We keep hearing the same thing from the hire companies that supply glazing contractors. Their customers still put up heavy panes with four people and a rope, and they'd rent a walk-behind vacuum lifter for glass if it got through site doors. I'd like us to build one, about 120 a year. Hire fleets treat kit roughly and mend it themselves, so wearing parts must be easy to get at and common spares used where we can. Aim for a build cost of around €20,000, with any tooling paid back in the first year.

It should hold 300 kg close in and 150 kg at full reach. Full reach means the pane 1.1 m ahead of the front wheels, or its middle 3.4 m up with the glass upright. The operator must be able to tilt the pane and turn it any way round in its own plane. Panes up to 2.7 x 1.8 m have to travel upright alongside the machine, because crosswise they won't go down a corridor. The machine itself, without a pane, must pass a 1.1 m doorway. Keep it under 1,500 kg so that it goes on an ordinary plant trailer. Walking pace is fine, 4 km/h.

It works indoors as well as out in the rain, so no exhaust, and it gets hosed down afterwards. A site has an ordinary mains socket overnight, and a charge should last the working day. If the power dies with a pane in the air, the pane stays held, somebody hears about it, and we can still bring it down. EN 13155 applies. On building sites it wants two separate vacuum circuits, each able to hold twice the load alone, or a second positive hold on the glass. Tell me straight if we fall short anywhere.

# The design

**What the pane does to a narrow machine**

A 300 kg pane weighs 2.94 kN. The doorway keeps the machine narrow, 860 mm over the front tyres, so tipping governs the layout before strength does. Three cases matter: 300 kg held close in front, 150 kg at full reach, and 300 kg carried alongside on the wheels.

**A fixed column, with the pane swung at the head**

A slewing column is the obvious way to bring a pane alongside. But the pane hangs 2.37 m from the column's pin with the boom in. Slewed sideways it would be 1.99 m outside the tyre's middle, or 597 kg m. The whole machine gives at most 1,280 x 0.38 = 486 kg m, so on its wheels it would fall over.

I therefore fix the column and swing only the head, about an upright pin on the machine's centre line. The gripped pane then stands 506 mm from the middle, just outside the side lugs at 496. Its tipping moment is 300 x 0.126 = 38 kg m, against at least 1,280 x 0.22 = 282.

**A boom that draws in**

A fixed boom long enough for the reach would hold the pane 1.3 m ahead of the front axle whenever it is level. With 300 kg that is 390 kg m. A 650 mm telescope brings the pane back to 0.83 m, or 248 kg m. Fourteen 25 mm ballast plates, 244 kg in all, sit 1.42 m behind the axle and give 346 kg m. A limiter allows 300 kg drawn in and 150 kg run out. It works from lift pressure, boom angle and length, head tilt and a switch for the straight head.

For work at reach, six screw feet stand on hinged arms. The front pair can stand 643 mm ahead of the axle, which cuts the lever of a pane at full reach to 0.83 m. I reckon 8 kN a foot, over half the weight of machine and pane. Under that, arms of 50 mm tube would reach 322 MPa, their hinge bores 492 and nose sides of 10 mm plate about 300, where the usual margin allows 355 / 1.5 = 237. The arms are therefore 60 x 60 x 8 tube, which reaches 199. The 25 mm pin bores of their 60 mm hinge blocks reach 8,000 x 640 / 21,000 = 244, just over, so the blocks must be widened. The nose's sides are 15 mm plate, at about 200. The four long arms unpin for travel, and the side arms fold back.

**Force against need, axis by axis**

- Lift: a 63 mm bore at 150 bar pushes 46.8 kN. With the boom level its lever is 0.39 m, giving 18 kN m where the pane asks 2.94 x 2.37 = 7.0. At 85 degrees it gives 5.2 kN m and an upright pane asks 2.2. The rest carries boom and head.
- Telescope: a 50/30 cylinder pulls 18.8 kN. Run out, the nylon pads stand 330 mm apart and bear an estimated 15 and 18 kN. At a dry friction of 0.3 they drag about 10 kN.
- Tilt: a rocker and a bowed link turn the head through 130 degrees, as on a digger's bucket. The 70/30 cylinder pulls 47 kN on a lever never under 0.06 m, so 2.8 kN m. At the worst tilt the pane asks 2.94 x 0.523 = 1.5.
- Rotation: a self-locking worm slewing drive is rated at 300 N m. A full pane gripped 100 mm off its middle asks 294.
- Travel: at a rolling resistance of 0.03 the loaded machine asks 46 N m a front wheel. The transaxle is rated at 95.

The swing has no motor. It is turned by hand with its pin upright and locked by a 16 mm index pin every 45 degrees. A second slewing drive would cost money for a move made a few times a day.

**Ten cups in two circuits, to become larger**

Each 210 mm cup seals at 194. At the alarm level of -70 kPa and a friction of 0.5 it holds 0.0296 m² x 70,000 x 0.5 = 1,035 N upright. Ten hold 3.5 times the load. Each circuit feeds five cups in a zigzag over both rows, so its centre lies only 56 mm off the frame's. With one circuit lost the mean is 589 N a cup, and the worst bears about 660.

That is a margin of about 1.6, not 2. It leaves a sling for heavy panes on building sites, which is easily left off. Larger the cups must be: at 250 mm, sealed at 234, each holds 1,505 N and the worst bears about 650, a margin of 2.3. That counts on a pane gripped at its middle and on the friction of 0.5, which must still be measured on wet glass. Such cups lengthen the frame from 1,070 to 1,270 mm, which makes small panes harder to grip. The longer frame would also meet the nose if the head ever tilted on from 50 degrees to 102, and only the tilt cylinder's own end is there to prevent it. A stop between wrist and nose has to be worked out first.

**Steering behind, drive in front**

The loaded front wheels drive, through a bought transaxle with differential and brake. Two rear wheels stand 440 mm apart on kingpins under the tiller, joined by a track bar. So close together, they can turn in parallel and scrub under 7 degrees at full lock. All five steering and rear-wheel bearing housings are made alike, with the same taper rollers and seals, so a hire workshop stocks one set.

**Plate, tube and no dies**

At 120 a year, with tooling to repay in the first, nearly everything is laser-cut steel plate or sawn tube, welded. This shapes the joints. Most pin bores are finished in line after welding, and turning joints in welded forks have room for picked shims. The hood is the exception: ASA sheet vacuum formed over a simple tool, with an open-ended slot so that it lifts off past the lift cylinder.

The outer boom is 160 x 130 x 8 tube and the inner 120 x 90 x 8. Ahead of the inner tube the neck is closed to a box, since a pane alongside twists it with 2.94 x 0.506 = 1.5 kN m. The main boom pins are 42CrMo4 in bronze bushes.

**Power, and losing it**

Two 12 V, 120 Ah batteries give 2.9 kWh, and an 18 A charger on board fills them overnight. Each vacuum circuit has its own pump, fuse, check valve, 2.3 litre tank and latching release valve, so neither the key nor the stop button can drop a pane. A back-up battery keeps the alarm alive. A knob in the back wall lets the boom down without power.

**Hoses and leads**

Lines rise through the deck behind the column and pass round the boom's heel. Six run in a duct on the boom to a junction block, then loop over the sliding part. At the head the vacuum hoses and leads hang in a free bight, so tilt and swing don't pull them.

**Building and mending it**

The chassis is welded and painted first. Axle, steering, column, ballast and deck follow, then the units under the hood. The boom is put together on a bench and pinned on, and the head follows. Control box, tiller, side panels and hood come last. The mouth pads slide out of the boom's mouth for changing, and the housing sides come off to reach the ballast and column bolts.

**Check against the brief**

Six changes asked for here or above aren't in the model yet, and all of them hold up its release: the larger cups with their tilt stop, the spacer that sets the pane out, the tail pads' fastening, the index pin's lock, the wider hinge blocks and a way up a trailer's ramp.

- 300 kg in, 150 kg out: the drives have the force, as worked above; the structure is to be tested under load. Tipping forward isn't shown: it must be worked out with the weight of boom and head, on the wheels and on the feet.
- Reach 1.1 m: met, 1.27 m. Height 3.4 m: met, 3.8 m.
- Doorway 1.1 m: met, 992 mm over the side lugs, with the long arms off and the cup frame turned upright.
- Pane alongside: missed as yet. It fits, but only 10 mm outside the lugs, so its sway on rough ground is to be tested. A spacer behind the slewing drive must set the pane out by more than that sway, which lengthens its lever ahead too. The front arms must be off or straight ahead.
- Under 1,500 kg: met, about 1,280. That is heavy for a 300 kg rating. Driving onto the trailer: missed. At 95 N m a wheel the drive pushes 950 N; less 377 N of rolling resistance, that climbs about 4.5%. It takes a stronger transaxle or a winch.
- 4 km/h: met, 320 degrees a second on a 200 mm radius.
- EN 13155 on building sites: missed by vacuum alone above 230 kg until the larger cups are in and one circuit's five have held 600 kg on wet glass. Till then heavier panes must also be slung to the frame.
- Pane held, alarm and lowering without power: provided; holding time, and the grip on wet glass, to be tested.
- Tilting the pane: met, 130 degrees. Turning it: a full circle, but with only 2% of torque to spare at a guessed 100 mm off the middle. The greatest offset must be settled, and the slewing drive chosen to suit.
- No exhaust: met. Rain and hosing down: seals and drain slots are there; to be tested.
- Overnight charge: 120 Ah at 18 A takes 6.7 hours, and the last part goes slower; to be tested.
- A day on one charge: to be tested.
- Wearing parts within reach, common spares: provided for mouth pads, cups and bearings; to be tried in a hire workshop. The tail pads miss it: they can be changed only with the inner boom drawn right out. They must be fastened from its rear end instead, so that they slide out at the heel with the boom drawn in and the telescope cylinder taken out; the fastening is still to be worked out.
- Build cost and payback of tooling: not costed; the parts list and the hood's tool must be priced before release. Hand swing, bought drives and die-free plate work serve it.

Other weak spots: panes come from a rack or trestles, not flat off the floor. The swing has no brake, so it must be turned with its pin upright. The index pin needs a lock that lets it be drawn only then, and that keeps every drive still until it is home again; its bolt, and the switch that feels the pin, are still to be worked out.

design.py (build123d, millimetres) builds the pieces and their assembly, and ends with product, the parts list, where each made piece names the folder of its shop programs. Part 1 of 6:

FILE: design.py
"""Mobile vacuum glass lifter, 300 kg: a pedestrian glazing robot with a telescopic boom and ten suction cups.

The front of the machine is -x. The origin lies on the floor, under the middle of the front axle.
"""
from functools import cache
from math import acos, asin, atan2, cos, degrees, dist, hypot, radians, sin, sqrt, tan

from build123d import *


# ---------------------------------------------------------------- standard sizes
PITCH = {3: 0.5, 4: 0.7, 5: 0.8, 6: 1, 8: 1.25, 10: 1.5, 12: 1.75, 16: 2, 20: 2.5}
INSERT_D, INSERT_L, RIVET_NUT_D, RIVET_NUT_L, NIPPLE = 9, 6, 7, 11, 6  # M8 heat-set insert, M5 blind rivet nut, M6 grease nipple to DIN 71412
CLEAR = {3: 3.4, 4: 4.5, 5: 5.5, 6: 6.6, 8: 9, 10: 11, 12: 13.5, 16: 17.5}
PORT, PORT_PITCH = 13.16, 1.337  # G1/4 to ISO 228
PANEL_THREAD, PANEL_HOLE = 22, 22.5  # M22 x 1.5 panel devices to IEC 60947-5-1
BEARING_BORE, BEARING_D, BEARING_W, BEARING_GRIP, BEARING_SHOULDER, BEARING_CORNER = 40, 68, 19, 0.02, 48, 1  # taper roller 32008, on a k5 seat and in an N7 bore
OUTER_RACE_W, BEARING_SHIM = 14.5, 1  # the bearing's cup; the shim between the cones is picked from 1 to 1.8, for an end float of 0.02 to 0.08
SEAL_D, SEAL_W, SEAL_SEAT, SEAL_LEAD = 72, 8, 10, (0.8, 1.5)  # shaft seal 48 x 72 x 8 to DIN 3760, the depth of its seat, and the shaft's lead-in for its lips
SEAL_GRIP = 0.2  # what a seal or a hub cap is wider than its seat
LIMITER_D, LIMITER_BORE, LIMITER_HOLE, WASHER_T = 8, 6.2, 8.2, 1.6  # steel sleeves take the load of the M6 screws in plastics
EDGE_BREAK = 0.3  # the chamfer round both faces of the large plates that a hand meets; small cut pieces are tumbled, and the rest brushed at the bench
WELD_PLAY = 0.4  # of a boss or post in the hole that it is welded into
PIN_PLAY, BUSH_GRIP, END_PLAY, PIN_THREAD = 0.05, 0.06, 0.3, 20
CAP_ROOM = 2  # between a pin's cap and its fork, whose welded plates may be 1.9 wider over all: the cap always seats on the pin's end
KEEPER_T = 6  # it still stands 4 up the flat of a pin that has floated out
KEEPER_GAP = 1  # between a keeper and the flat of its pin: room for the coat and for the weld's pull
PROXIMITY_D, PROXIMITY_PITCH, PROXIMITY_L, PROXIMITY_NUT, PROXIMITY_GAP = 12, 1, 48, 4, 2  # inductive switches M12 x 1 to IEC 60947-5-2, set at half their range
JIG_PLAY, SHIM_T = 0.2, 2  # of a pin in holes that only a jig lines up; a shim's nominal thickness: each is picked from 0.5 to 4, to suit the welded gap
SIDE_ROOM = SHIM_T + END_PLAY  # on each side of what turns in a welded fork

# ---------------------------------------------------------------- chassis and covers
BODY_HALF, PANEL_T = 380, 3
INSIDE = BODY_HALF - PANEL_T
FLOOR_Z, FLOOR_T = 150, 10
BODY_FRONT, BODY_BACK, BULKHEAD_T = 220, 1365, 8
CABLE_WAY, SPINE_WAYS, MOTOR_WAY = 60, [(470, 235), (930, 235)], (-170, 315)
TIE_HOLES = [(830, 290), (1130, 200), (1220, 400)]  # for the ties of the hoses and cables
DRAINS, DRAIN_L, DRAIN_W = [*((x, y) for x in (245, 362) for y in (-230, 0, 230)), (590, 0), (960, 0)], 40, 10  # in the floor, behind each wall that would dam water
SPINE_Y, SPINE_T, SPINE_LOW, SPINE_TOP = 60, 15, 320, 567
CROSS_TUBE_W, CROSS_TUBE_H, CROSS_TUBE_WALL, EARTH_AT = 50, 120, 6, (625, 25)
ARCH_X, ARCH_TOP, ARCH_R = 990, 670, 1400  # top edge of the side panels
HOOD_BACK, HOOD_L, HOOD_H, HOOD_T, HOOD_FLANGE = 1305, 1108, 72, 4.2, 24
HOOD_SLOT_X, HOOD_SLOT_W, HOOD_SLOT_R, HOOD_LEAN = 960, 124, 50, 12  # the lean is that of a table that both its ends would lie on
HOOD_SCREWS_X, HOOD_SCREW_Y = (265, 930, 1270), INSIDE - 7
PANEL_SCREWS = [(1028, 485), (1114, 485)]
SILL_SCREWS_X, SILL_SCREW_Y = (470, 600, 730), INSIDE - 20
NOSE_Y, NOSE_T, NOSE_TOP, NOSE_R, NOSE_KNEE, NOSE_SLOPE, NOSE_FACE = 285, 15, 448, 165, -20, 57, 265
NOSE_SCREWS_X, NOSE_COVER_T, NOSE_KNOB = (85, 195), 2, (100, 135)
DECK_T, DECK_FRONT, TAIL_X, SKIRT_Z, HOUSING_T = 3, 1297, 1845, 365, 5
DECK_Z, HOUSING_Y, REAR_BULKHEAD_X = SPINE_TOP + DECK_T, INSIDE - 1 - HOUSING_T, DECK_FRONT - 7
DECK_SCREWS_X, LEDGE_FROM, LEDGE_L, LEDGE_W, LEDGE_T = (1540, 1790), 1320, 490, 20, 6
DECK_HOLES, DECK_HOLE_D = [(1600, -125), (1600, 125)], 60
ISOLATOR_AT, ISOLATOR_D, ISOLATOR_T = (1790, -125), 52, 4
TAIL_Z, LOWERING_Y, INLET_Y, BOND_Y = 525, 125, 230, 280  # in the back wall: the lowering knob, the mains inlet and its earth screw
ISOLATOR_SCREWS, CLINCH_HOLE = [(x, y) for x in (-25, 25) for y in (-25, 25)], 5.4
ROD_D, SPACER_D, SPACER_WALL = 30, 40, 4
TAIL_POST_X, TAIL_POST, TAIL_BEAM_H = 1802, 60, 40
CAPPED_RODS = [(1478, 473), (1790, 473)]
BALLAST_RODS = [CAPPED_RODS[0], (1310, 275)]
BALLAST_T, BALLAST_COUNT, BALLAST_Y = 25, 7, 171  # a side, and where the stack begins
ROD_COLLAR_D, ROD_COLLAR_W = 54, 15  # they close each stack, which may be 10 thicker or thinner

# ---------------------------------------------------------------- wheels and steering
FRONT_D, FRONT_W, FRONT_Y, FRONT_RIM, RIM_WINDOW_D, RIM_WINDOW_PCD = 400, 100, 380, 256, 30, 168
AXLE_Z, AXLE_FACE = FRONT_D / 2, NOSE_Y - SHIM_T
AXLE_BOLTS = [(x, AXLE_Z + z) for x in (-52, 52) for z in (-32, 32)]
SHAFT_D, HUB_Y, HUB_L, HUB_FACE, HUB_SPIGOT, FRONT_PCD, DISC_T = 35, 312, 75, 63, 60, 110, 8
KEY_W, KEY_H, KEY_L, KEY_SEAT, LEVER_KEY_L = 10, 8, 56, 5, 40  # DIN 6885 A
KEYWAY_TO = SHAFT_D / 2 + KEY_H - KEY_SEAT + 0.3
WHEELBASE, REAR_D, REAR_W, REAR_Y, REAR_RIM, REAR_PCD = 1720, 330, 90, 220, 200, 100
HOUSING_L, HOUSING_D, HOUSING_SPIGOT, HOUSING_FLANGE, GREASE_AT = 85, 80, 20, 12, 52  # its length over the bearings; it serves as rear hub and as steering head
LEG_T, LEG_W, CROWN_Z, SPINDLE_NECK, SPINDLE_SEAT = 20, 100, 340, 25, 45
SPINDLE_JOURNAL, SPINDLE_THREAD, SPINDLE_RELIEF, SPINDLE_WASHER_T = BEARING_BORE + 0.01, (HOUSING_L + 3, HOUSING_L + 33), 16.4, 6
STEER_Z, STEER_T = CROWN_Z + LEG_T + SPINDLE_NECK, HOUSING_SPIGOT
LEG_REACH = 75  # from the middle of the tyre to its leg
LEVER, LEVER_HUB_D, TRACK_W, TRACK_T = 120, 54, 28, 10
TRACK_SHOULDER, TRACK_WASHER_T = 12, 1  # the coated bar keeps 0.8 of end play on its pivots, and 0.4 at the plate's upper tolerance
STEER_LOCK = degrees(acos((LEVER_HUB_D + TRACK_W) / 2 / LEVER))
FORK_Z, FORK_IN, FORK_T = 600, 25, 8
TILLER_Z, TILLER_D, TILLER_WALL, TILLER_TAIL, TILLER_DROP = 690, 40, 2.5, 65, 70
TILLER_LOW, TILLER_RISE, TILLER_HIGH, TILLER_LEAN, TILLER_BEND = 240, 55, 475, 86, 120
GRIP_BOX, GRIP_L, GRIP_LAP, LOOP_D, LOOP_WALL, LOOP_R, LOOP_LEG = 45, 205, 40, 22, 2.5, 85, 45
GRIP_WALL, TILLER_SOCKET, SOCKET_D = (GRIP_BOX - TILLER_D) / 2, 70, 16
STRUT_FOOT, STRUT_HEAD, STRUT_BARREL, FORK_STOP_R, FORK_STOP_D = (-42, 46), (58, 160), 112, 60, 16
# A flat flag on the tiller covers the dead-man switch all the way but for a braking zone at each end: from 8 to 62 degrees down, with the throttle 1.5 to 0.9 m high.
DEAD_MAN_R, BRAKE_ZONE, FLAG_R, FLAG_HUB, FLAG_T = 40, 8, 50, 16, FORK_IN - PROXIMITY_GAP - TILLER_D // 2

# ---------------------------------------------------------------- outriggers
ARM, ARM_WALL, ARM_DROP, LONG_ARM, SHORT_ARM = 60, 8, 30, 640, 370  # with 8 kN on its foot a long arm is bent to 199 MPa
HINGE_T, HINGE_GAP, HINGE_R, HINGE_PIN = 10, 62, 68, 25
ARM_Z, HINGE_TOP = FLOOR_Z + HINGE_GAP / 2, FLOOR_Z + HINGE_GAP + HINGE_T
LOCK_R, LOCK_D, LOCK_HOLE, POST_D, BLOCK_END, NUT_BLOCK = 50, 12, 12.5, 20, 75, 60
POST_ANGLE = degrees(asin((ARM + POST_D) / 2 / LOCK_R))
# Each hinge on the far side: its place, and the headings that the lock pin sets.
# For travel the side arms fold back along the body, and the four long arms are unpinned and pulled out, which leaves a machine 2,240 long.
FRONT_HINGE = (-190, 210), (180, 135)
SIDE_HINGE = (340, 428), (0, 80)
REAR_HINGE = (1910, 60), (0, 40, 70)
LUG_FRONT, GUSSET_Y, GUSSET_L, UNPLUG, PIN_LIFT = (236, 412), 400, 60, 130, 100
JACK_D, JACK_TOP, FOOT_STUD, FOOT_STUD_L = 20, 215, 12, 16
JACK_THREAD = JACK_TOP - 15
FOOT_D, FOOT_H, FOOT_BALL, FOOT_BALL_Z, FOOT_SWIVEL = 100, 36, 18, 17, 10
JACK_LIFT = ARM_Z - ARM_DROP - ARM / 2 - FOOT_H

# ---------------------------------------------------------------- column and boom; on the boom, places are (along, above) the shoulder pin
SHOULDER, SHOULDER_PIN, COLUMN_T, COLUMN_R, COLUMN_BOSS, COLUMN_BOSS_WALL, WEB_T = (1543, 1530), 45, 20, 85, 80, 10, 6
COLUMN_Y = SPINE_Y - SHIM_T
COLUMN_BOLTS = [(1365, 395), (1365, 525), (1530, 420), (1530, 525)]
LOCK_WASHER_T = 3.4  # a wedge-locking pair for M16
COLUMN_FRONT, COLUMN_REAR = [(1368, SPINE_TOP), (1392, 1082)], [(1506, SPINE_TOP), (1506, 748)]
BOOM_ANGLE, LIFT_RANGE = 40, (-75, 45)
LIFT_FOOT, LIFT_EYE, LIFT_PIN = (1032, 240), (386, 35), 35
LIFT_BORE, LIFT_D, LIFT_ROD, LIFT_BARREL = 63, 78, 40, 990
BOOM_AXIS, BOOM_WALL, BOOM_CORNER = 220, 8, 16
OUTER_H, OUTER_W, OUTER_FROM, OUTER_TO, COLLAR_T = 160, 130, 140, 1210, 10
INNER_H, INNER_W, INNER_FROM, INNER_TO = 120, 90, 490, 1790
CHEEK_T, RING_T, RING_D, GRIP = 10, 10, 120, 150  # GRIP: over the cheeks, the spines and the nose
LIFTING_EYE, STAY, TELE_FOOT, TELE_EYE = (270, 397), (253, 118), (105, BOOM_AXIS), (1665, BOOM_AXIS)
EAR_FOOT, EAR_R, EAR_HOLE = [(180, 265), (365, 265)], 42, 32
TELE_RANGE, TELE_BORE, TELE_D, TELE_ROD, TELE_BARREL = (-350, 300), 50, 60, 30, 1100
# Run out, the pads stand 330 apart. With the 150 kg that the limiter allows there they bear 15 and 18 kN, bend the outer tube's wall to 160 MPa, and drag 4.9 kN greased or 9.8 dry.
PAD_L, PAD_W, PAD_HOLES, MOUTH_PAD_AT, TAIL_PAD_AT = 80, 60, (50, 30), 1170, 540
PAD_T = (OUTER_H - INNER_H) / 2 - BOOM_WALL - SIDE_ROOM
PAD_EDGE, PAD_SINK, PAD_SEAT, PAD_STOP_W, PAD_STOP_T = 1.5, 11, 4, 8, 6
MOUTH_PLATE_L, MOUTH_PLATE_W, MOUTH_PLATE_T = 150, 95, 4
DUCT_FROM, DUCT_L, DUCT_SLOPE, DUCT_W, DUCT_H, DUCT_T = (170, 190), 790, 3, 56, 46, 2
DUCT_SCREWS = [(60, -18), (730, -18)]
JUNCTION_SCREWS = [(DUCT_L + 15, -12), (DUCT_L + 15, 30)]
REEL_AT, REEL_FEET, WIRE_ABOVE, WIRE_OUT, WIRE_POST_L = (480, 212), [(-72, 0), (72, 0)], 50, 7, 26  # on the far cheek

# ---------------------------------------------------------------- nose and tilt linkage
PIN, NECK_T, NOSE_CHEEK_T, NOSE_BOSS, BUSH_FLANGE = 25, 15, 15, 45, 3
NOSE_BOSS_L = INNER_W + 2 * (NECK_T - SIDE_ROOM - BUSH_FLANGE)
BUSH_SEAT = {SHOULDER_PIN: 55, LIFT_PIN: 44, PIN: 32}
TRUNNION, ROCKER_PIVOT, ROCKER_EYE, WRIST_PIVOT = (1620, 355), (2110, 40), (2260, 273), (2255, -122)
TRUNNION_EAR, TRUNNION_SEAT, TRUNNION_FLANGE, TRUNNION_FLANGE_T, TRUNNION_PCD = 42, 35, 68, 5, 54
TILT_BORE, TILT_D, TILT_ROD, TILT_NOSE, TILT_TAIL, TILT_RANGE = 70, 80, 30, 45, 400, (-80, 50)
EYE_W, LINK_Y, LINK_T, LINK_W, LINK_BOW, LINK_FLANGE, LEVER_Y, LEVER_T = 20, 12.3, 15, 64, 56, 2, 28, 10
NECK_CLIP, NOSE_CLIP, NOSE_BOLT = (1608, 262), (2250, -35), (2120, 236)
NECK_LIP_H, NECK_LIP_BACK, NECK_LIP_R, NECK_DRAIN = 62, 18, 9, 12  # the lip of the neck's roof stands so far back from the floor's end
GUARD_AT, GUARD_HEADING, GUARD_R, GUARD_LEG = (2082, 338), 149, 38, 215

# ---------------------------------------------------------------- wrist and head; on the wrist, places are (forward, up) from the tilt pin
HEAD_PITCH, HEAD_SWING, HEAD_ROLL = 35, 45, -15
CRANK, SWING_AXIS, HUB_DROP = (93, 80), -45, -240
SWING_GAP, SWING_FORK_T, SWING_BACK, SWING_BOSS, SWING_WEB_T, SWING_WEB_AT = 120, 15, 50, 65, 12, 34
SWING_BOSS_L = SWING_GAP - 2 * (SIDE_ROOM + BUSH_FLANGE)
INDEX_R, INDEX_D, INDEX_HOLE, INDEX_LIFT, INDEX_ANGLES = 90, 16, 16.5, 16, (-90, -45, 0, 45, 90)
INDEX_THREAD, INDEX_PITCH, INDEX_LUG_T, WRIST_BLOCK_T = 24, 2, 25, 25
WRIST_BLOCK_LAND = 12  # the block stands out below the index plate, which is welded to it above and below with fillets of 10
INDEX_PLATE_R, INDEX_BLOCK_L, INDEX_BLOCK_W = INDEX_R + 20, 60, 45
SWING_SIDE_FROM, SWING_SIDE_Y, SWING_SWITCH_R, SWING_SWITCH_ANGLE, SWING_FLAG_T = 110, 38, 66, -25, 8
TILT_SENSOR_FEET, TILT_SENSOR_W, TILT_SENSOR_H = [(0, -30), (0, 30)], 40, 22
# Swung aside, a gripped pane lies 506 from the machine's middle: outside the body (380), the tyres (430) and the side outriggers' lugs (496)
FACE_AT, FACE_T, SLEW_H, SLEW_D, SLEW_PCD, SLEW_BORE, HUB_PLATE_T = 280, 12, 70, 172, 140, 50, 10
BAR, BAR_WALL, RAIL_AT, TIE_AT, CUP_PITCH, CUP_ROW, CUP_D, CUP_COUNT = 40, 3, 125, 142, 215, 280, 210, 5
BAR_L, RAIL_L = 2 * CUP_ROW + 50, (CUP_COUNT - 1) * CUP_PITCH + BAR
STEM, STEM_HOLE, CUP_H, CUP_GIVE, CUP_RIBS = 16, 16.5, 34, 4, 12
CUP_SPRING, SPRING_FREE, SPRING_D, SPRING_WIRE = 24, 28, 25, 2.5  # fitted and free length
MANIFOLD_L, MANIFOLD_W, MANIFOLD_H, GALLERY, PORT_DEPTH, PORT_DRILLED = 160, 40, 25, 10, 11, 15
MANIFOLD_SCREWS = [(12, 25), (-12, -25)]
# Each port's mouth and the way it faces: the inlet, the gauge, the sensor and five cups.
MANIFOLD_PORTS = [((-MANIFOLD_W / 2, 0), (-1, 0)), ((MANIFOLD_W / 2, -50), (1, 0)), ((MANIFOLD_W / 2, 0), (1, 0)), ((MANIFOLD_W / 2, 50), (1, 0)),
                  ((0, MANIFOLD_L / 2), (0, 1)), ((0, -MANIFOLD_L / 2), (0, -1)), ((-MANIFOLD_W / 2, 50), (-1, 0)), ((-MANIFOLD_W / 2, -50), (-1, 0))]

# ---------------------------------------------------------------- control box; places are from the middle of its back
BOX_AT, BOX_W, BOX_H, BOX_DEEP, BOX_T, BOX_R, LID_RIM = (1449, 919), 280, 290, 155, 1.5, 2, 26
GASKET_W, GASKET_T, LID_PLAY = 7, 3, 1.5  # the gasket is squeezed to BOX_R
BOX_SCREWS = [(x, z) for x in (-28, 40) for z in (-120, 120)]
LID_SCREWS_Z, LID_SCREW_AT = (-90, 90), BOX_DEEP - 12
DISPLAYS, DISPLAY_W, DISPLAY_H, DISPLAY_SCREW = [(-84, 102), (84, 102)], 80, 34, 44
STOP_AT, KEY_AT, GLANDS_X, GLAND_AT = (-100, 95), (-25, 70), (-95, 20, 70), 60
BOARD_AT, BOARD_L, BOARD_W, BOARD_T, STANDOFF = (-10, -40), 200, 120, 1.6, 8
BOARD_HOLES = [(x, y) for x in (-94, 0, 94) for y in (-54, 54)]
BOARD_PLUGS = {**{name: (x - BOARD_AT[0], -42) for name, x in zip(("tiller", "harness", "supply"), GLANDS_X)},
               "sensors": (-47, -42), "display 1": (-78, 50), "back-up": (-55, 50), "receiver": (-36, 50), "beacon": (-20, 50), "contacts": (22, 49),
               "stop": (43.5, 49), "display 2": (62, 50), "key": (79, 49)}
RECEIVER_AT, RECEIVER_FEET = (35, 72), [(-62, 0), (62, 0)]
BACKUP_AT, BACKUP_FEET, BACK_GLAND_AT, HANDSET_SOCKET_AT = (-78, 81), [(0, -54), (0, 54)], (115, -62), (115, -105)
BOX_STANDOFFS = [(x + dx, y + dy) for (x, y), feet in ((BOARD_AT, BOARD_HOLES), (RECEIVER_AT, RECEIVER_FEET), (BACKUP_AT, BACKUP_FEET)) for dx, dy in feet]

# ---------------------------------------------------------------- on the column's far side; places are (forward, up) from the middle of its four screws
SERVICE_X, SERVICE_SCREW = BOX_AT[0] + (BOX_SCREWS[0][0] + BOX_SCREWS[2][0]) / 2, ((BOX_SCREWS[2][0] - BOX_SCREWS[0][0]) / 2, BOX_SCREWS[1][1])
BRACKET_T, SHELF_AT, SHELF_W, SHELF_ENDS, BEACON_X, AERIAL_X, SHELF_HOLES_OUT = 3, 260, 85, (-110, 5), -35, -88, 48
HANDSET_W, HANDSET_L, HANDSET_T, POCKET_FLOOR, POCKET_DEEP, POCKET_BACK = 70, 170, 40, -100, 80, 10

# ---------------------------------------------------------------- units under the hood, each with its place and its screws
BATTERY_AT, BATTERY_L, BATTERY_W, BATTERY_H, STRAP_T, STRAP_SCREW = (995, 245), 410, 180, 230, 3, 112
PUMPS_AT, PUMP_FEET = [(520, -150), (520, -275)], [(40, -48), (40, 48)]
CONTROLLER_AT, CONTROLLER_FEET = (700, -215), [(x, y) for x in (-52, 52) for y in (-92, 92)]
CONTACTOR_AT, CONTACTOR_FEET = (835, -112), [(-42, 0), (42, 0)]
FUSE_AT, FUSE_FEET = (1150, -112), [(-52, 0), (52, 0)]
TERMINAL_BOX_AT, TERMINAL_BOX_FEET = (-218, 585), [(x, y) for x in (-128, 128) for y in (0, 60)]  # (y, z) on the rear bulkhead, over the near battery's end
TERMINAL_BOX_W, TERMINAL_BOX_H, TERMINAL_BOX_DEEP, TERMINAL_LID, GLAND_PITCH, GLAND_L = 240, 150, 80, 8, 23, 24
# Its glands look down. Each row stands so far from the bulkhead, and names its cables, with their diameters, from the spine outward.
GLAND_ROWS = {26: {"harness": 14, "supply": 10, "spare": 6, "rotation": 8, "head": 6, "boom sensor": 5, "dead-man": 5, "valves": 8, "pack": 6, "load": 5},
              58: {"release 1": 6, "release 2": 6, "switch 1": 6, "switch 2": 6, "pump 2": 6, "pump 1": 6, "traction": 8, "plus": 6, "minus": 6, "contactor": 6}}
CHARGER_AT, CHARGER_FEET, CHARGER_RISE = (790, 0), [(x, y) for x in (-122, 122) for y in (-35, 35)], 30
PACK_AT, PACK_FEET, PACK_Z = (510, 265), [(0, -62), (0, 62)], 140
VALVES_AT, VALVE_FEET = (640, 128), [(-122, 0), (122, 0)]
TANK_X, TANK_L, TANK_D, TANK_WALL, TANK_END_T, TANK_Z, TANK_FOOT = 440, 320, 100, 2, 8, 74, 36
TANK_PORTS = [(-22, 20), (22, 20), (0, -41)]  # across and above the axis: two high and dry, and the drain at the bottom of the bore


# ---------------------------------------------------------------- helpers for places
def polar(radius, angle, about=(0, 0)):
    return about[0] + radius * cos(radians(angle)), about[1] + radius * sin(radians(angle))


def bearing_to(a, b):
    """The heading from a to b, in degrees."""
    return degrees(atan2(b[1] - a[1], b[0] - a[0]))


def ring(diameter, count, start=0):
    return [polar(diameter / 2, start + k * 360 / count) for k in range(count)]


def aim(origin, direction, x_dir=None):
    """A place whose z points along direction."""
    return Location(Plane(origin, x_dir=x_dir, z_dir=direction))


def at(place, x=0, y=0, z=0):
    return tuple((place * Pos(x, y, z)).position)


def way(place, x=0, y=0, z=1):
    return tuple((place * Pos(x, y, z)).position - place.position)


def either(inner, thickness):
    """The two places of a pair of plates whose inner faces lie so far from the middle."""
    return [Pos(0, 0, inner), Pos(0, 0, -inner - thickness)]


def faces_of(width):
    """Two places, width apart, that look outward."""
    return [Pos(0, 0, width / 2), Pos(0, 0, -width / 2) * FLIP]


def on_arch(x):
    """A place on the hood's arch, z square to it."""
    lean = asin(min(x - ARCH_X, 0) / ARCH_R)
    return Pos(x, 0, ARCH_TOP - ARCH_R * (1 - cos(lean))) * Rot(0, degrees(lean), 0)


def on_tail(y):
    """A place on the deck's back wall, z outward."""
    return aim((TAIL_X, y, TAIL_Z), (1, 0, 0), (0, 0, 1))


def lock_holes(hinge):
    return [polar(LOCK_R, heading, hinge[0]) for heading in hinge[1]]


def stop_posts(hinge):
    """The two posts that end an arm's swing."""
    return [polar(LOCK_R, min(hinge[1]) - POST_ANGLE, hinge[0]), polar(LOCK_R, max(hinge[1]) + POST_ANGLE, hinge[0])]


def mirrored(points):
    return [(x, side * y) for side in SIDES for x, y in points]


def shifted(origin, points):
    return [(origin[0] + x, origin[1] + y) for x, y in points]


def lift_length(lift):
    """From pin to pin of the lift cylinder, with the boom raised so far."""
    forward, up = polar(hypot(*LIFT_EYE), bearing_to((0, 0), LIFT_EYE) + BOOM_ANGLE + lift)
    return dist(LIFT_FOOT, (SHOULDER[0] - forward, SHOULDER[1] + up))


def crank_pin(tilt=0):
    return polar(hypot(*CRANK), bearing_to((0, 0), CRANK) + HEAD_PITCH - BOOM_ANGLE + tilt, WRIST_PIVOT)


def tilt_length(tilt):
    """From the trunnion to the rod's eye, with the head tilted so far."""
    span = dist(ROCKER_PIVOT, crank_pin(tilt))
    opening = degrees(acos((ROCKER_L ** 2 + span ** 2 - LINK_L ** 2) / (2 * ROCKER_L * span)))
    return dist(TRUNNION, polar(ROCKER_L, bearing_to(ROCKER_PIVOT, crank_pin(tilt)) + opening, ROCKER_PIVOT))


SIDES = (-1, 1)  # near, far
FLIP = Rot(180, 0, 0)
ROCKER_L, LINK_L = dist(ROCKER_PIVOT, ROCKER_EYE), dist(ROCKER_EYE, crank_pin())
LINK_HOLES = [(k * LINK_L / 4, 0.76 * LINK_BOW) for k in (1, 3)]  # to screw the link down for boring
LIFT_ENDS = [lift_length(lift) for lift in LIFT_RANGE]
TILT_ENDS = [tilt_length(tilt) for tilt in reversed(TILT_RANGE)]
NOSE_LINE = [(BODY_FRONT - 2, NOSE_TOP), (NOSE_KNEE, NOSE_TOP), polar(NOSE_FACE, 180 + NOSE_SLOPE, (NOSE_KNEE, NOSE_TOP))]
NOSE_SCREW_LOW = polar(NOSE_FACE - 45, 180 + NOSE_SLOPE, NOSE_LINE[1])
DECK_SCREWS = mirrored([(x, SPINE_Y + SPINE_T / 2) for x in DECK_SCREWS_X])
TRUNNION_SCREWS = ring(TRUNNION_PCD, 3, 270)
FORK_STOP_ANGLE = degrees(asin((TILLER_D + FORK_STOP_D) / 2 / FORK_STOP_R))
FORK_STOPS = [polar(FORK_STOP_R, TILLER_RISE + 180 + FORK_STOP_ANGLE), polar(FORK_STOP_R, TILLER_RISE - TILLER_DROP - FORK_STOP_ANGLE)]
DEAD_MAN_AT, SWING_SWITCH_AT = polar(DEAD_MAN_R, TILLER_RISE + 180 - TILLER_DROP / 2), polar(SWING_SWITCH_R, SWING_SWITCH_ANGLE)
TILLER_KNEE = polar(TILLER_LOW, TILLER_RISE)
TILLER_END = polar(TILLER_HIGH, TILLER_LEAN, TILLER_KNEE)
TANK_SCREWS_X = (TANK_X - TANK_FOOT, TANK_X + TANK_L + TANK_FOOT)
M6_FEET = [*mirrored([(x, SILL_SCREW_Y) for x in SILL_SCREWS_X]), *(p for pump in PUMPS_AT for p in shifted(pump, PUMP_FEET)), *shifted(CONTROLLER_AT, CONTROLLER_FEET),
           *shifted(CONTACTOR_AT, CONTACTOR_FEET), *shifted(FUSE_AT, FUSE_FEET), EARTH_AT]
M8_FEET = [*mirrored(shifted(BATTERY_AT, [(0, -STRAP_SCREW), (0, STRAP_SCREW)])), *shifted(PACK_AT, PACK_FEET), *shifted(VALVES_AT, VALVE_FEET)]

# The frames of the links. In SIDE, BOOM and WRIST, z runs across the machine.
SIDE = Location(Plane.XZ)
BOOM = aim((SHOULDER[0], 0, SHOULDER[1]), (0, 1, 0), (-1, 0, 0)) * Rot(0, 0, BOOM_ANGLE)
WRIST = BOOM * Pos(*WRIST_PIVOT) * Rot(0, 0, HEAD_PITCH - BOOM_ANGLE)
SWING_FORK = WRIST * aim((SWING_AXIS, HUB_DROP, 0), (0, 1, 0), (1, 0, 0))  # z along the swing pin
SWING = SWING_FORK * Rot(0, 0, -HEAD_SWING)
FACE = SWING * aim((FACE_AT, 0, 0), (1, 0, 0), (0, 1, 0))  # z toward the glass
FRAME = FACE * Pos(0, 0, FACE_T + SLEW_H) * Rot(0, 0, HEAD_ROLL)
DUCT = Pos(*DUCT_FROM) * Rot(0, 0, DUCT_SLOPE)  # on the boom
HOOD_SLOT = Pos(HOOD_SLOT_X, 0, ARCH_TOP + HOOD_H) * Rot(0, -HOOD_LEAN, 0)
TILLER = SIDE * Pos(WHEELBASE, TILLER_Z)
BOX = SIDE * Pos(*BOX_AT, COLUMN_Y)
SERVICE = aim((SERVICE_X, COLUMN_Y, BOX_AT[1]), (0, 1, 0), (-1, 0, 0))


# ---------------------------------------------------------------- helpers for sketches and features
def cornered(*corners):
    """A face through corners (x, y), or (x, y, radius) where a corner is rounded."""
    runs = []
    for before, corner, after in zip((corners[-1], *corners), corners, (*corners[1:], corners[0])):
        here = Vector(corner[:2])
        back, on = (Vector(before[:2]) - here).normalized(), (Vector(after[:2]) - here).normalized()
        setback = corner[2] / tan(radians(back.get_angle(on) / 2)) if len(corner) > 2 else 0
        runs.append((here + back * setback, -back, here + on * setback))
    return closed(runs)


def belted(*wheels):
    """A face like a belt laid counter-clockwise round circles (x, y, radius); a negative radius is a hollow, 0 a corner."""
    spans = []
    for a, b in zip(wheels, (*wheels[1:], wheels[0])):
        heading = bearing_to(a, b) + degrees(asin((a[2] - b[2]) / dist(a[:2], b[:2])))
        spans.append((Vector(polar(a[2], heading - 90, a)), Vector(polar(1, heading)), Vector(polar(b[2], heading - 90, b))))
    return closed([(last[2], last[1], span[0]) for last, span in zip((spans[-1], *spans), spans)])


def closed(runs):
    """The face inside arcs (start, tangent, end) with straight lines between them."""
    edges = []
    for (start, tangent, end), following in zip(runs, (*runs[1:], runs[0])):
        if (end - start).length > 1e-6:
            edges.append(Edge.make_tangent_arc(start, tangent, end))
        if (following[0] - end).length > 1e-6:
            edges.append(Edge.make_line(end, following[0]))
    face = Face(Wire(edges))
    return face if face.normal_at().Z > 0 else -face


def folded(thickness, *corners):
    """The section of a bent sheet that lies to the left of corners (x, y), or (x, y, inside radius) at a bend."""
    headings = [bearing_to(a, b) for a, b in zip(corners, corners[1:])]
    right, left = [], []
    for corner, before, after in zip(corners, (headings[0], *headings), (*headings, headings[-1])):
        turn = (after - before + 180) % 360 - 180
        opposite = polar(thickness / cos(radians(turn / 2)), before + turn / 2 + 90, corner)
        right.append((*corner[:2], *(r + thickness * (turn > 0) for r in corner[2:])))
        left.append((*opposite, *(r + thickness * (turn < 0) for r in corner[2:])))
    return cornered(*right, *reversed(left))


def pierce(diameter, points):
    """Round holes in the sketch at hand."""
    with Locations(*points):
        Circle(diameter / 2, mode=Mode.SUBTRACT)


def box_section(width, height, wall, corner):
    """A hollow section in the sketch at hand."""
    RectangleRounded(width, height, corner)
    RectangleRounded(width - 2 * wall, height - 2 * wall, corner - wall, mode=Mode.SUBTRACT)


def half_section(*corners):
    """The section of a round piece through corners (radius, z), to revolve about z."""
    return Plane.XZ * cornered(*corners)


def bore(diameter, depth, places, point=False):
    """Holes into the part at hand, down -z from each place; point: they end in the drill's point."""
    tip = diameter / 2 / tan(radians(59)) * point
    with Locations(*places):
        add(Solid.revolve(half_section((0, 0), (diameter / 2, 0), (diameter / 2, -depth), (0, -depth - tip)), 360, Axis.Z), mode=Mode.SUBTRACT)


def core_of(size, pitch=None):
    """The tap drill."""
    return round(size - (pitch or PITCH[size]) + 0.001, 1)


def tap(size, depth, places):
    """Blind tapped holes, drilled three pitches deeper than the thread."""
    bore(core_of(size), depth + 3 * PITCH[size], places, point=True)
    bore(size, depth, places)


def rod(diameter, start, end, mode=Mode.ADD):
    """A cylinder from one point to another, in the part at hand."""
    run = Vector(end) - Vector(start)
    add(Solid.make_cylinder(diameter / 2, run.length, Plane(start, z_dir=run)), mode=mode)


def block(low, high, radius=0, mode=Mode.ADD):
    """A box between two corners, with rounded upright edges, in the part at hand."""
    (x0, y0, z0), (x1, y1, z1) = low, high
    corner = (radius,) * bool(radius)
    extrude(Pos(0, 0, z0) * cornered((x0, y0, *corner), (x1, y0, *corner), (x1, y1, *corner), (x0, y1, *corner)), z1 - z0, dir=(0, 0, 1), mode=mode)


def hexagon(across, z0, z1, mode=Mode.ADD):
    extrude(Pos(0, 0, z0) * cornered(*ring(across / cos(radians(30)), 6)), z1 - z0, dir=(0, 0, 1), mode=mode)


def hinge_holes(hinge):
    """The holes of a pair of outrigger hinges, in the sketch at hand."""
    pierce(HINGE_PIN, mirrored([hinge[0]]))
    pierce(LOCK_HOLE, mirrored(lock_holes(hinge)))
    pierce(POST_D + WELD_PLAY, mirrored(stop_posts(hinge)))


# ================================================================ chassis, welded
def make_floor():
    """The belly plate, with the lower lugs of the side outriggers, the tapped holes for all that stands on it, and slots that let rain and wash water out."""
    with BuildPart() as floor:
        with BuildSketch():
            add(cornered((BODY_FRONT, -BODY_HALF), (BODY_BACK, -BODY_HALF, 10), (BODY_BACK, BODY_HALF, 10), (BODY_FRONT, BODY_HALF)))
            x, y = SIDE_HINGE[0]
            lug = belted((LUG_FRONT[0] - 8, BODY_HALF - 20, 0), (x + HINGE_R, BODY_HALF - 20, 0), (x, y, HINGE_R), (*LUG_FRONT, 8))
            add([lug, -lug.mirror(Plane.XZ)])
            hinge_holes(SIDE_HINGE)
            pierce(6, [*M6_FEET, *shifted(CHARGER_AT, CHARGER_FEET)])
            pierce(8, M8_FEET)
            with Locations(*DRAINS):
                SlotOverall(DRAIN_L, DRAIN_W, rotation=90, mode=Mode.SUBTRACT)
        extrude(amount=FLOOR_T)
    return floor.part


def make_spine():
    """One of the two main girders, welded up on a mandrel through the lift pin's bores: they carry the lift cylinder, the column, the deck, the ballast and the steering."""
    top = STEER_Z + STEER_T
    with BuildPart() as spine:
        with BuildSketch():
            add(cornered((BODY_FRONT + BULKHEAD_T, FLOOR_Z), (BODY_BACK - 10, FLOOR_Z), (BODY_BACK - 10, 200), (1400, 215, 40), (1480, 330, 100), (1580, top, 100), (TAIL_X - 12, top),
                         (TAIL_X - 12, SPINE_TOP, 30), (1270, SPINE_TOP, 20), (1110, SPINE_LOW, 80), (BODY_FRONT + BULKHEAD_T, SPINE_LOW)))
            pierce(LIFT_PIN + JIG_PLAY, [LIFT_FOOT])
            pierce(CLEAR[16], COLUMN_BOLTS)
            pierce(ROD_D + 0.6, {*CAPPED_RODS, *BALLAST_RODS})
            pierce(CABLE_WAY, SPINE_WAYS)
            pierce(CLEAR[6], TIE_HOLES)
        extrude(amount=SPINE_T)
        tap(8, 16, [aim((x, SPINE_LOW, SPINE_T / 2), (0, 1, 0)) for x in TANK_SCREWS_X])
        tap(6, 12, [aim((x, SPINE_TOP, SPINE_T / 2), (0, 1, 0)) for x in DECK_SCREWS_X])
    return spine.part


def make_front_bulkhead():
    with BuildPart() as bulkhead:
        with BuildSketch():
            add(cornered((-INSIDE + 1, FLOOR_Z), (INSIDE - 1, FLOOR_Z), (INSIDE - 1, 436, 5), (-INSIDE + 1, 436, 5)))
            pierce(CABLE_WAY, [MOTOR_WAY])
        extrude(amount=BULKHEAD_T)
    return bulkhead.part


def make_cross_tube():
    """A torsion box before the bulkhead: it takes the moment of the front outriggers and wheels from the nose's sides to the spines."""
    with BuildPart() as tube:
        with BuildSketch(Plane.XZ):
            box_section(CROSS_TUBE_W, CROSS_TUBE_H, CROSS_TUBE_WALL, 2 * CROSS_TUBE_WALL)
        extrude(amount=NOSE_Y, both=True)
    return tube.part


def make_spine_web():
    """Carries the side outriggers' moment across, between the spines."""
    with BuildPart() as web:
        with BuildSketch():
            Rectangle(2 * SPINE_Y, SPINE_LOW - FLOOR_Z - HINGE_T, align=(Align.CENTER, Align.MIN))
        extrude(amount=HINGE_T)
    return web.part


def make_rear_bulkhead():
    """Closes the step between the hood and the deck, and carries the terminal box."""
    with BuildPart() as bulkhead:
        with BuildSketch():
            add(cornered((-HOUSING_Y + 1, SPINE_TOP), (HOUSING_Y - 1, SPINE_TOP), (HOUSING_Y - 1, ARCH_TOP - 2, 5), (-HOUSING_Y + 1, ARCH_TOP - 2, 5)))
            pierce(6, shifted(TERMINAL_BOX_AT, TERMINAL_BOX_FEET))
        extrude(amount=HOUSING_T)
    return bulkhead.part


def make_nose_side():
    """The transaxle goes up into the slot."""
    bottom = FLOOR_Z - FLOOR_T
    with BuildPart() as side:
        with BuildSketch():
            add(cornered((BODY_FRONT, bottom), (BODY_FRONT, NOSE_TOP), (*NOSE_LINE[1], NOSE_R), NOSE_LINE[2], (NOSE_LINE[2][0], bottom, 5),
                         (-32, bottom, 5), (-32, AXLE_Z + 32, 32), (32, AXLE_Z + 32, 32), (32, bottom, 5)))
            pierce(CLEAR[12], AXLE_BOLTS)
        extrude(amount=NOSE_T)
        tap(5, 13, [*(aim((x, NOSE_TOP, NOSE_T / 2), (0, 1, 0)) for x in NOSE_SCREWS_X), aim((*NOSE_SCREW_LOW, NOSE_T / 2), (*polar(1, 90 + NOSE_SLOPE), 0))])
    return side.part


def make_axle_shim():
    """Dropped over the axle tube, between the transaxle's flange and the nose's side."""
    with BuildPart() as shim:
        with BuildSketch():
            add(cornered((-68, AXLE_Z - 48, 3), (-32, AXLE_Z - 48, 3), (-32, AXLE_Z + 32, 32), (32, AXLE_Z + 32, 32), (32, AXLE_Z - 48, 3), (68, AXLE_Z - 48, 3), (68, AXLE_Z + 56, 3), (-68, AXLE_Z + 56, 3)))
            pierce(CLEAR[12], AXLE_BOLTS)
        extrude(amount=SHIM_T)
    return shim.part


def make_front_hinge_plate():
    x, y = FRONT_HINGE[0]
    with BuildPart() as plate:
        with BuildSketch():
            add(cornered((-100, -NOSE_Y), (-100, NOSE_Y), (x - HINGE_R, NOSE_Y, HINGE_R), (x - HINGE_R, y - 55, 20), (x, y - 110, 40),
                         (x, 110 - y, 40), (x - HINGE_R, 55 - y, 20), (x - HINGE_R, -NOSE_Y, HINGE_R)))
            hinge_holes(FRONT_HINGE)
        extrude(amount=HINGE_T)
    return plate.part


def make_side_hinge_plate():
    """The upper lug of a side outrigger, which runs in to the spine and forward to the bulkhead."""
    x, y = SIDE_HINGE[0]
    with BuildPart() as plate:
        with BuildSketch():
            add(belted((x - 45, SPINE_Y + SPINE_T, 0), (x + 45, SPINE_Y + SPINE_T, 0), (x, y, HINGE_R), (*LUG_FRONT, 8), (LUG_FRONT[0] + 2, BODY_HALF - 30, 8)))
            pierce(HINGE_PIN, [(x, y)])
            pierce(LOCK_HOLE, lock_holes(SIDE_HINGE))
            pierce(POST_D + WELD_PLAY, stop_posts(SIDE_HINGE))
        extrude(amount=HINGE_T)
    return plate.part


def make_rear_hinge_plate():
    x, y = REAR_HINGE[0]
    with BuildPart() as plate:
        with BuildSketch():
            add(belted((1768, 34, 8), (1768, -34, 8), (1798, -90, -40), (x, -y, HINGE_R), (x, y, HINGE_R), (1798, 90, -40)))
            with Locations((TAIL_POST_X, 0)):
                Rectangle(TAIL_POST + WELD_PLAY, TAIL_POST + WELD_PLAY, mode=Mode.SUBTRACT)
            hinge_holes(REAR_HINGE)
        extrude(amount=HINGE_T)
    return plate.part


def make_hinge_web(length):
    """Stands between two hinge plates and makes a beam of them."""
    with BuildPart() as web:
        with BuildSketch():
            Rectangle(length, HINGE_GAP, align=Align.MIN)
        extrude(amount=HINGE_T)
    return web.part


def make_front_web():
    return make_hinge_web(2 * NOSE_Y)


def make_side_web():
    return make_hinge_web(INSIDE - 2 - SPINE_Y - SPINE_T)


def make_side_gusset():
    """Closes a side outrigger's bracket toward the wheel."""
    return make_hinge_web(GUSSET_L)


def make_stop_post():
    with BuildPart() as post:
        with BuildSketch():
            Circle(POST_D / 2)
        extrude(amount=HINGE_GAP + 2 * HINGE_T)
    return post.part


def make_steering_plate():
    """Carries the two steering heads and the tiller's."""
    heads = [(0, y) for y in (-REAR_Y, 0, REAR_Y)]
    with BuildPart() as plate:
        with BuildSketch():
            add(cornered((-66, -REAR_Y - 66, 40), (66, -REAR_Y - 66, 40), (118, -90, 40), (118, 90, 40), (66, REAR_Y + 66, 40), (-66, REAR_Y + 66, 40)))
            pierce(HOUSING_D + 0.4, heads)
            pierce(CLEAR[10], [p for head in heads for p in shifted(head, ring(REAR_PCD, 5, 180))])
        extrude(amount=STEER_T)
    return plate.part


def make_tail_post():
    """A square bar through both rear hinge plates: it hangs them between the wheels."""
    with BuildPart() as post:
        with BuildSketch():
            Rectangle(TAIL_POST, TAIL_POST)
        extrude(amount=STEER_Z - TAIL_BEAM_H - FLOOR_Z + FLOOR_T)
    return post.part


def make_tail_beam():
    """Lies across the tail post, under both spines."""
    with BuildPart() as beam:
        with BuildSketch(Plane.XZ):
            Rectangle(TAIL_POST, TAIL_BEAM_H, align=(Align.CENTER, Align.MAX))
        extrude(amount=SPINE_Y + SPINE_T, both=True)
    return beam.part


def make_panel_post():
    (x0, z), (x1, _) = PANEL_SCREWS
    with BuildPart() as post:
        with BuildSketch():
            add(cornered((x0, FLOOR_Z), (x1 + 20, FLOOR_Z), (x1 + 20, z + 20, 15), (x0 - 20, z + 20, 15), (x0 - 20, z - 40, 15), (x0, z - 80, 15)))
            pierce(6, PANEL_SCREWS)
        extrude(amount=WEB_T)
    return post.part


def make_battery_stop():
    """A flat bar on the floor at each end of a battery."""
    with BuildPart() as stop:
        with BuildSketch():
            Rectangle(10, 20)
        extrude(amount=140)
    return stop.part


def make_keeper():
    """Welded beside a pin's head, set by a dummy pin with a fuller flat; it keeps the pin from turning."""
    with BuildPart() as keeper:
        with BuildSketch():
            RectangleRounded(12, 26, 2, align=(Align.MIN, Align.CENTER))
        extrude(amount=KEEPER_T)
    return keeper.part


# ================================================================ covers and ballast
def make_near_panel():
    """The arched side panel, with a notch for the outrigger's lug and a sill that is screwed to the floor from inside."""
    front, (hinge, _), radius = BODY_FRONT - 2, SIDE_HINGE[0], 4
    sill, above = (SILL_SCREWS_X[0] - 30, SILL_SCREWS_X[-1] + 30), FLOOR_Z + radius + PANEL_T
    with BuildPart() as panel:
        with BuildSketch():
            with BuildLine():
                arch = RadiusArc((front, on_arch(front).position.Z), (ARCH_X, ARCH_TOP), ARCH_R)
                Polyline(arch @ 1, (HOOD_BACK, ARCH_TOP), (1196, 200), (BODY_BACK, 200), (BODY_BACK, 175), (1325, FLOOR_Z),
                         (sill[1] + 5, FLOOR_Z), (sill[1] + 5, above + 4), (sill[1], above + 4), (sill[1], above), (sill[0], above), (sill[0], above + 4), (sill[0] - 5, above + 4), (sill[0] - 5, FLOOR_Z),
                         (hinge + HINGE_R + 3, FLOOR_Z), (hinge + HINGE_R + 3, HINGE_TOP + 2), (front, HINGE_TOP + 2), arch @ 0)
            make_face()
            pierce(CLEAR[6], PANEL_SCREWS)
        extrude(amount=PANEL_T)
        with BuildSketch(Plane.YZ.offset(sill[0])):
            add(folded(PANEL_T, (above, PANEL_T), (FLOOR_Z, PANEL_T, radius), (FLOOR_Z, -32)))
        extrude(amount=sill[1] - sill[0])
        bore(CLEAR[6], PANEL_T, [aim((x, FLOOR_Z + PANEL_T, SILL_SCREW_Y - INSIDE), (0, 1, 0)) for x in SILL_SCREWS_X])
    return panel.part


def make_far_panel():
    with BuildPart() as panel:
        add(make_near_panel())
        mirror(about=Plane.XY, mode=Mode.REPLACE)
    return panel.part


def make_hood_tab():
    """Welded inside a panel's top edge for a hood screw."""
    with BuildPart() as tab:
        with BuildSketch():
            with Locations((0, (INSIDE - HOOD_SCREW_Y) - 10)):
                Rectangle(20, 20)
            pierce(6, [(0, 0)])
        extrude(amount=8)
    return tab.part

@cache
def hood_form(skin):
    """All that lies under the hood's inside (skin 0) or its outside (skin HOOD_T): a crowned bulge on an arched flange."""
    def arched(section):
        upright = Plane((ARCH_X, 0, ARCH_TOP), x_dir=(0, 1, 0), z_dir=(1, 0, 0)) * section
        return Solid.revolve(upright, 40, Axis((ARCH_X, 0, ARCH_TOP - ARCH_R), (0, -1, 0))) + Solid.extrude(upright, (400, 0, 0))

    foot, draft, crown_r, shoulder_r, end_r, root_r, rim_r = BODY_HALF - HOOD_FLANGE, 14, 3200, 44, 36, 6, 10
    inset = HOOD_T - skin
    with BuildSketch() as section:
        with Locations((0, HOOD_H - crown_r)):
            Circle(crown_r - inset)
        wall = [(foot - inset / cos(radians(draft)) - z * tan(radians(draft)), z) for z in (-30, 2 * HOOD_H)]
        add(cornered(*wall, *((-y, z) for y, z in reversed(wall))), mode=Mode.INTERSECT)
        fillet([v for v in section.vertices() if v.Y > 0 and abs(v.X) > 100], shoulder_r - inset)
    ends = [on_arch(BODY_FRONT + 16) * Rot(0, -50, 0), on_arch(HOOD_BACK - 16) * Rot(0, 72, 0)]
    bulge = arched(section.sketch.face())
    for end in ends:
        cut = Plane(end * Pos(0, 0, -inset))
        bulge = bulge.split(cut, Keep.BOTTOM)
        face = max((f for f in bulge.faces() if f.geom_type == GeomType.PLANE), key=lambda f: f.normal_at().dot(cut.z_dir))
        bulge = bulge.fillet(end_r - inset, [e for e in face.edges() if e != min(face.edges(), key=lambda g: g.center().Z)])
    flange = arched(cornered((-BODY_HALF - 40, -80), (BODY_HALF + 40, -80), (BODY_HALF + 40, skin), (-BODY_HALF - 40, skin)))
    form = bulge + flange
    top = [f for f in form.faces() if f.bounding_box().size.Y > 2 * BODY_HALF and len(f.edges()) > 4 and f.normal_at().Z > 0.5]
    root = [e for f in top for e in f.edges() if e.bounding_box().max.Y < BODY_HALF and e.bounding_box().min.Y > -BODY_HALF]
    form = form.fillet(root_r + inset, root)
    half, corner = HOOD_SLOT_W / 2 + inset, HOOD_SLOT_R + inset
    mouth = HOOD_SLOT * Pos(0, 0, 20) * -cornered((-inset, -half, corner), (600, -half, corner), (600, half, corner), (-inset, half, corner))
    form -= Solid.extrude_taper(mouth, Vector(way(HOOD_SLOT, z=-260)), 4)
    rim = [e for e in form.edges() if (box := e.bounding_box()).min.Z > ARCH_TOP - 1 and max(box.max.Y, -box.min.Y) < half]
    return form.fillet(rim_r + skin, rim)


def make_hood():
    """Vacuum formed from black sheet; the walled slot for the lift cylinder is open to the rear, so that the hood lifts off."""
    with BuildPart() as hood:
        add(hood_form(HOOD_T))
        with BuildSketch(Plane(Pos(HOOD_BACK, 0, ARCH_TOP) * Rot(0, -HOOD_LEAN, 0)).offset(HOOD_T / 2)):
            Rectangle(HOOD_L, 2 * BODY_HALF, align=(Align.MAX, Align.CENTER))
        extrude(amount=400, mode=Mode.INTERSECT)
        add(hood_form(0), mode=Mode.SUBTRACT)
        bore(LIMITER_HOLE, 12, [on_arch(x) * Pos(0, side * HOOD_SCREW_Y, 8) for side in SIDES for x in HOOD_SCREWS_X])
    return hood.part


def make_nose_cover():
    width = 2 * (NOSE_Y + NOSE_T)
    with BuildPart() as cover:
        with BuildSketch():
            add(folded(NOSE_COVER_T, NOSE_LINE[2], (*NOSE_LINE[1], NOSE_R), NOSE_LINE[0]))
        extrude(amount=width / 2 + 4, both=True)
        bore(CLEAR[5], NOSE_COVER_T, nose_screws())
        bore(CLEAR[6], NOSE_COVER_T, [nose_knob()])
    return cover.part


def nose_knob():
    return aim((NOSE_KNOB[0], NOSE_TOP + NOSE_COVER_T, -NOSE_KNOB[1]), (0, 1, 0))


def nose_screws():
    return [aim((*polar(NOSE_COVER_T, up, point), side * (NOSE_Y + NOSE_T / 2)), (*polar(1, up), 0)) for side in SIDES
            for point, up in [*(((x, NOSE_TOP), 90) for x in NOSE_SCREWS_X), (NOSE_SCREW_LOW, 90 + NOSE_SLOPE)]]


def make_housing_side():
    """A side of the rear housing, arched over the wheel. Two bright caps draw it onto the cross rods; with them it comes off, and opens the ballast and the column's bolts."""
    with BuildPart() as side:
        with BuildSketch():
            add(cornered((1185, 202), (1407, 202), (1510, SKIRT_Z, 130), (TAIL_X, SKIRT_Z, 5), (TAIL_X, DECK_Z, 15), (1272, DECK_Z)))
            pierce(CLEAR[10], CAPPED_RODS)
        extrude(amount=HOUSING_T)
    return side.part


def make_deck_ledge():
    """A flat bar inside a housing side, on which the deck's edge lies."""
    with BuildPart() as ledge:
        with BuildSketch(Plane.YZ):
            Rectangle(LEDGE_W, LEDGE_T, align=(Align.CENTER, Align.MAX))
        extrude(amount=LEDGE_L)
    return ledge.part


def make_deck():
    """Top and back of the rear housing, slotted for the column and screwed to the spines; it stays on for all service."""
    with BuildPart() as deck:
        with BuildSketch(Plane.XZ):
            add(folded(DECK_T, (TAIL_X, SKIRT_Z + 5), (TAIL_X, DECK_Z, 15 - DECK_T), (DECK_FRONT, DECK_Z)))
        extrude(amount=HOUSING_Y - 1, both=True)
        with BuildSketch(Plane.XY.offset(DECK_Z)):
            with Locations((DECK_FRONT, 0)):
                RectangleRounded(2 * (COLUMN_REAR[0][0] + 3 - DECK_FRONT), 2 * COLUMN_Y + 4, 3)
            with Locations(*DECK_HOLES):
                Circle(DECK_HOLE_D / 2)
            with Locations((WHEELBASE, 0)):
                Circle(BEARING_SHOULDER / 2 + 4)
            with Locations(*DECK_SCREWS):
                Circle(CLEAR[6] / 2)
            with Locations(ISOLATOR_AT):
                Circle(ISOLATOR_D / 2 + 1)
                with Locations(*ISOLATOR_SCREWS):
                    Circle(CLINCH_HOLE / 2)
        extrude(amount=-DECK_T, mode=Mode.SUBTRACT)
        bore(PANEL_HOLE, DECK_T, [on_tail(LOWERING_Y), on_tail(INLET_Y)])
        bore(CLEAR[6], DECK_T, [on_tail(BOND_Y)])
    return deck.part


def make_cross_rod():
    with BuildPart() as bar:
        with BuildSketch():
            Circle(ROD_D / 2)
        extrude(amount=HOUSING_Y, both=True)
        tap(10, 20, faces_of(2 * HOUSING_Y))
    return bar.part


def make_ballast_plate():
    """17 kg, with a slot to carry it by."""
    with BuildPart() as plate:
        with BuildSketch():
            add(cornered((1228, 215, 15), (1395, 215, 15), (1490, 385, 80), (1640, 385, 15), (1640, 556, 15), (1305, 556, 15)))
            pierce(ROD_D + 0.6, BALLAST_RODS)
            with Locations((1385, 450)):
                SlotOverall(110, 36, rotation=90, mode=Mode.SUBTRACT)
        extrude(amount=BALLAST_T)
    return plate.part


def make_ballast_spacer():
    """Welded to the spine round a cross rod, it keeps a lane for the hoses beside the ballast."""
    with BuildPart() as spacer:
        with BuildSketch():
            Circle(SPACER_D / 2)
            Circle(SPACER_D / 2 - SPACER_WALL, mode=Mode.SUBTRACT)
        extrude(amount=BALLAST_Y - SPINE_Y - SPINE_T)
    return spacer.part


def make_battery_strap():
    half, end = BATTERY_W / 2 + END_PLAY, STRAP_SCREW + 14
    with BuildPart() as strap:
        with BuildSketch(Plane.YZ):
            add(folded(STRAP_T, (-end, 0), (-half, 0, 3), (-half, BATTERY_H, 3), (half, BATTERY_H, 3), (half, 0, 3), (end, 0)))
        extrude(amount=20, both=True)
        bore(CLEAR[8], STRAP_T, [Pos(0, side * STRAP_SCREW, STRAP_T) for side in SIDES])
    return strap.part


# ================================================================ pins, caps, bushes and bosses
def make_pin(diameter, grip, flat=True):
    """A headed pin, from z = 0 down; a cap on its end keeps it in, and a keeper stands beside the flat of its head."""
    r, head, length, screw = (diameter - PIN_PLAY) / 2, diameter / 2 + 7, grip + CAP_ROOM, cap_screw_of(diameter)
    with BuildPart() as pin:
        revolve(half_section((0, -length), (r - 1, -length), (r, 1 - length), (r, 0), (head, 0), (head, 4), (head - 1, 5), (0, 5)))
        tap(screw, PIN_THREAD, [Pos(0, 0, -length) * FLIP])
        if flat:
            block((pin_flat(diameter), -head, 0), (head, head, 5), mode=Mode.SUBTRACT)
    return pin.part


def pin_flat(diameter):
    return diameter / 2 + 2


def cap_screw_of(diameter):
    return 8 if diameter <= PIN else 10


def make_shoulder_pin():
    return make_pin(SHOULDER_PIN, GRIP + 2 * RING_T)


def make_lift_pin():
    return make_pin(LIFT_PIN, GRIP)


def make_boom_pin():
    return make_pin(PIN, GRIP)


def make_rod_pin():
    return make_pin(PIN, INNER_W + 2 * NECK_T, flat=False)


def make_link_pin():
    return make_pin(PIN, 2 * (LEVER_Y + LEVER_T))


def make_drop_pin(diameter, head, high):
    """Dropped through a pair of hinge plates, head up, and pulled by hand."""
    r, length = diameter / 2, HINGE_GAP + 2 * HINGE_T + 6
    with BuildPart() as pin:
        revolve(half_section((0, -length), (r - 2, -length), (r, 3 - length), (r, 0), (head / 2, 0), (head / 2, high - 2), (head / 2 - 2, high), (0, high)))
    return pin.part


def make_hinge_pin():
    """With this and the lock pin pulled, an outrigger arm comes out."""
    return make_drop_pin(HINGE_PIN - JIG_PLAY / 2, 38, 18)


def make_cap(diameter, thickness, screw):
    """An end washer, countersunk for an ISO 10642 screw."""
    r, hole, sink = diameter / 2, CLEAR[screw] / 2, 1.12 * screw
    with BuildPart() as cap:
        revolve(half_section((hole, 0), (r, 0), (r, thickness - 1), (r - 1, thickness), (sink, thickness), (hole, thickness - sink + hole)))
    return cap.part


def make_small_cap():
    return make_cap(38, 6, 8)


def make_large_cap():
    return make_cap(54, 8, 10)


def make_bush(pin, seat, length, flange_t=BUSH_FLANGE, flange_d=0):
    """A flanged bronze bush, pressed in from z = 0 down, which closes its bore to the pin's nominal size; the flange is the thrust washer."""
    r, outer, flange = (pin + BUSH_GRIP) / 2, (seat + BUSH_GRIP) / 2, flange_d / 2 or seat / 2 + 5
    with BuildPart() as bush:
        revolve(half_section((r, -length), (outer - 0.5, -length), (outer, 1 - length), (outer, 0), (flange, 0), (flange, flange_t), (r + 0.8, flange_t), (r, flange_t - 0.8)))
    return bush.part


def make_shoulder_bush():
    return make_bush(SHOULDER_PIN, BUSH_SEAT[SHOULDER_PIN], COLUMN_T, OUTER_W / 2 - COLUMN_Y - SIDE_ROOM)


def make_swing_bush():
    return make_bush(LIFT_PIN, BUSH_SEAT[LIFT_PIN], 30)


def make_nose_bush():
    return make_bush(PIN, BUSH_SEAT[PIN], 25)


def make_link_bush():
    """Bought, with graphite plugs, since no grease gun reaches between the neck plates."""
    return make_bush(PIN, BUSH_SEAT[PIN], LINK_T, LINK_FLANGE)


def make_sleeve(outside, inside, length, edge=0.5):
    """A turned tube about z = 0, with lead-ins."""
    a, b, z = inside / 2, outside / 2, length / 2
    with BuildPart() as sleeve:
        revolve(half_section((a + edge, -z), (b - edge, -z), (b, edge - z), (b, z - edge), (b - edge, z), (a + edge, z), (a, z - edge), (a, edge - z)))
    return sleeve.part


def nipple_on(outside):
    return aim((outside / 2, 0, 0), (1, 0, 0))


def make_boss(outside, pin, length):
    """Holds two bushes; a nipple feeds grease to the room between them."""
    with BuildPart() as boss:
        add(make_sleeve(outside, BUSH_SEAT[pin], length, 1))
        bore(NIPPLE, outside / 2, [nipple_on(outside)])
    return boss.part
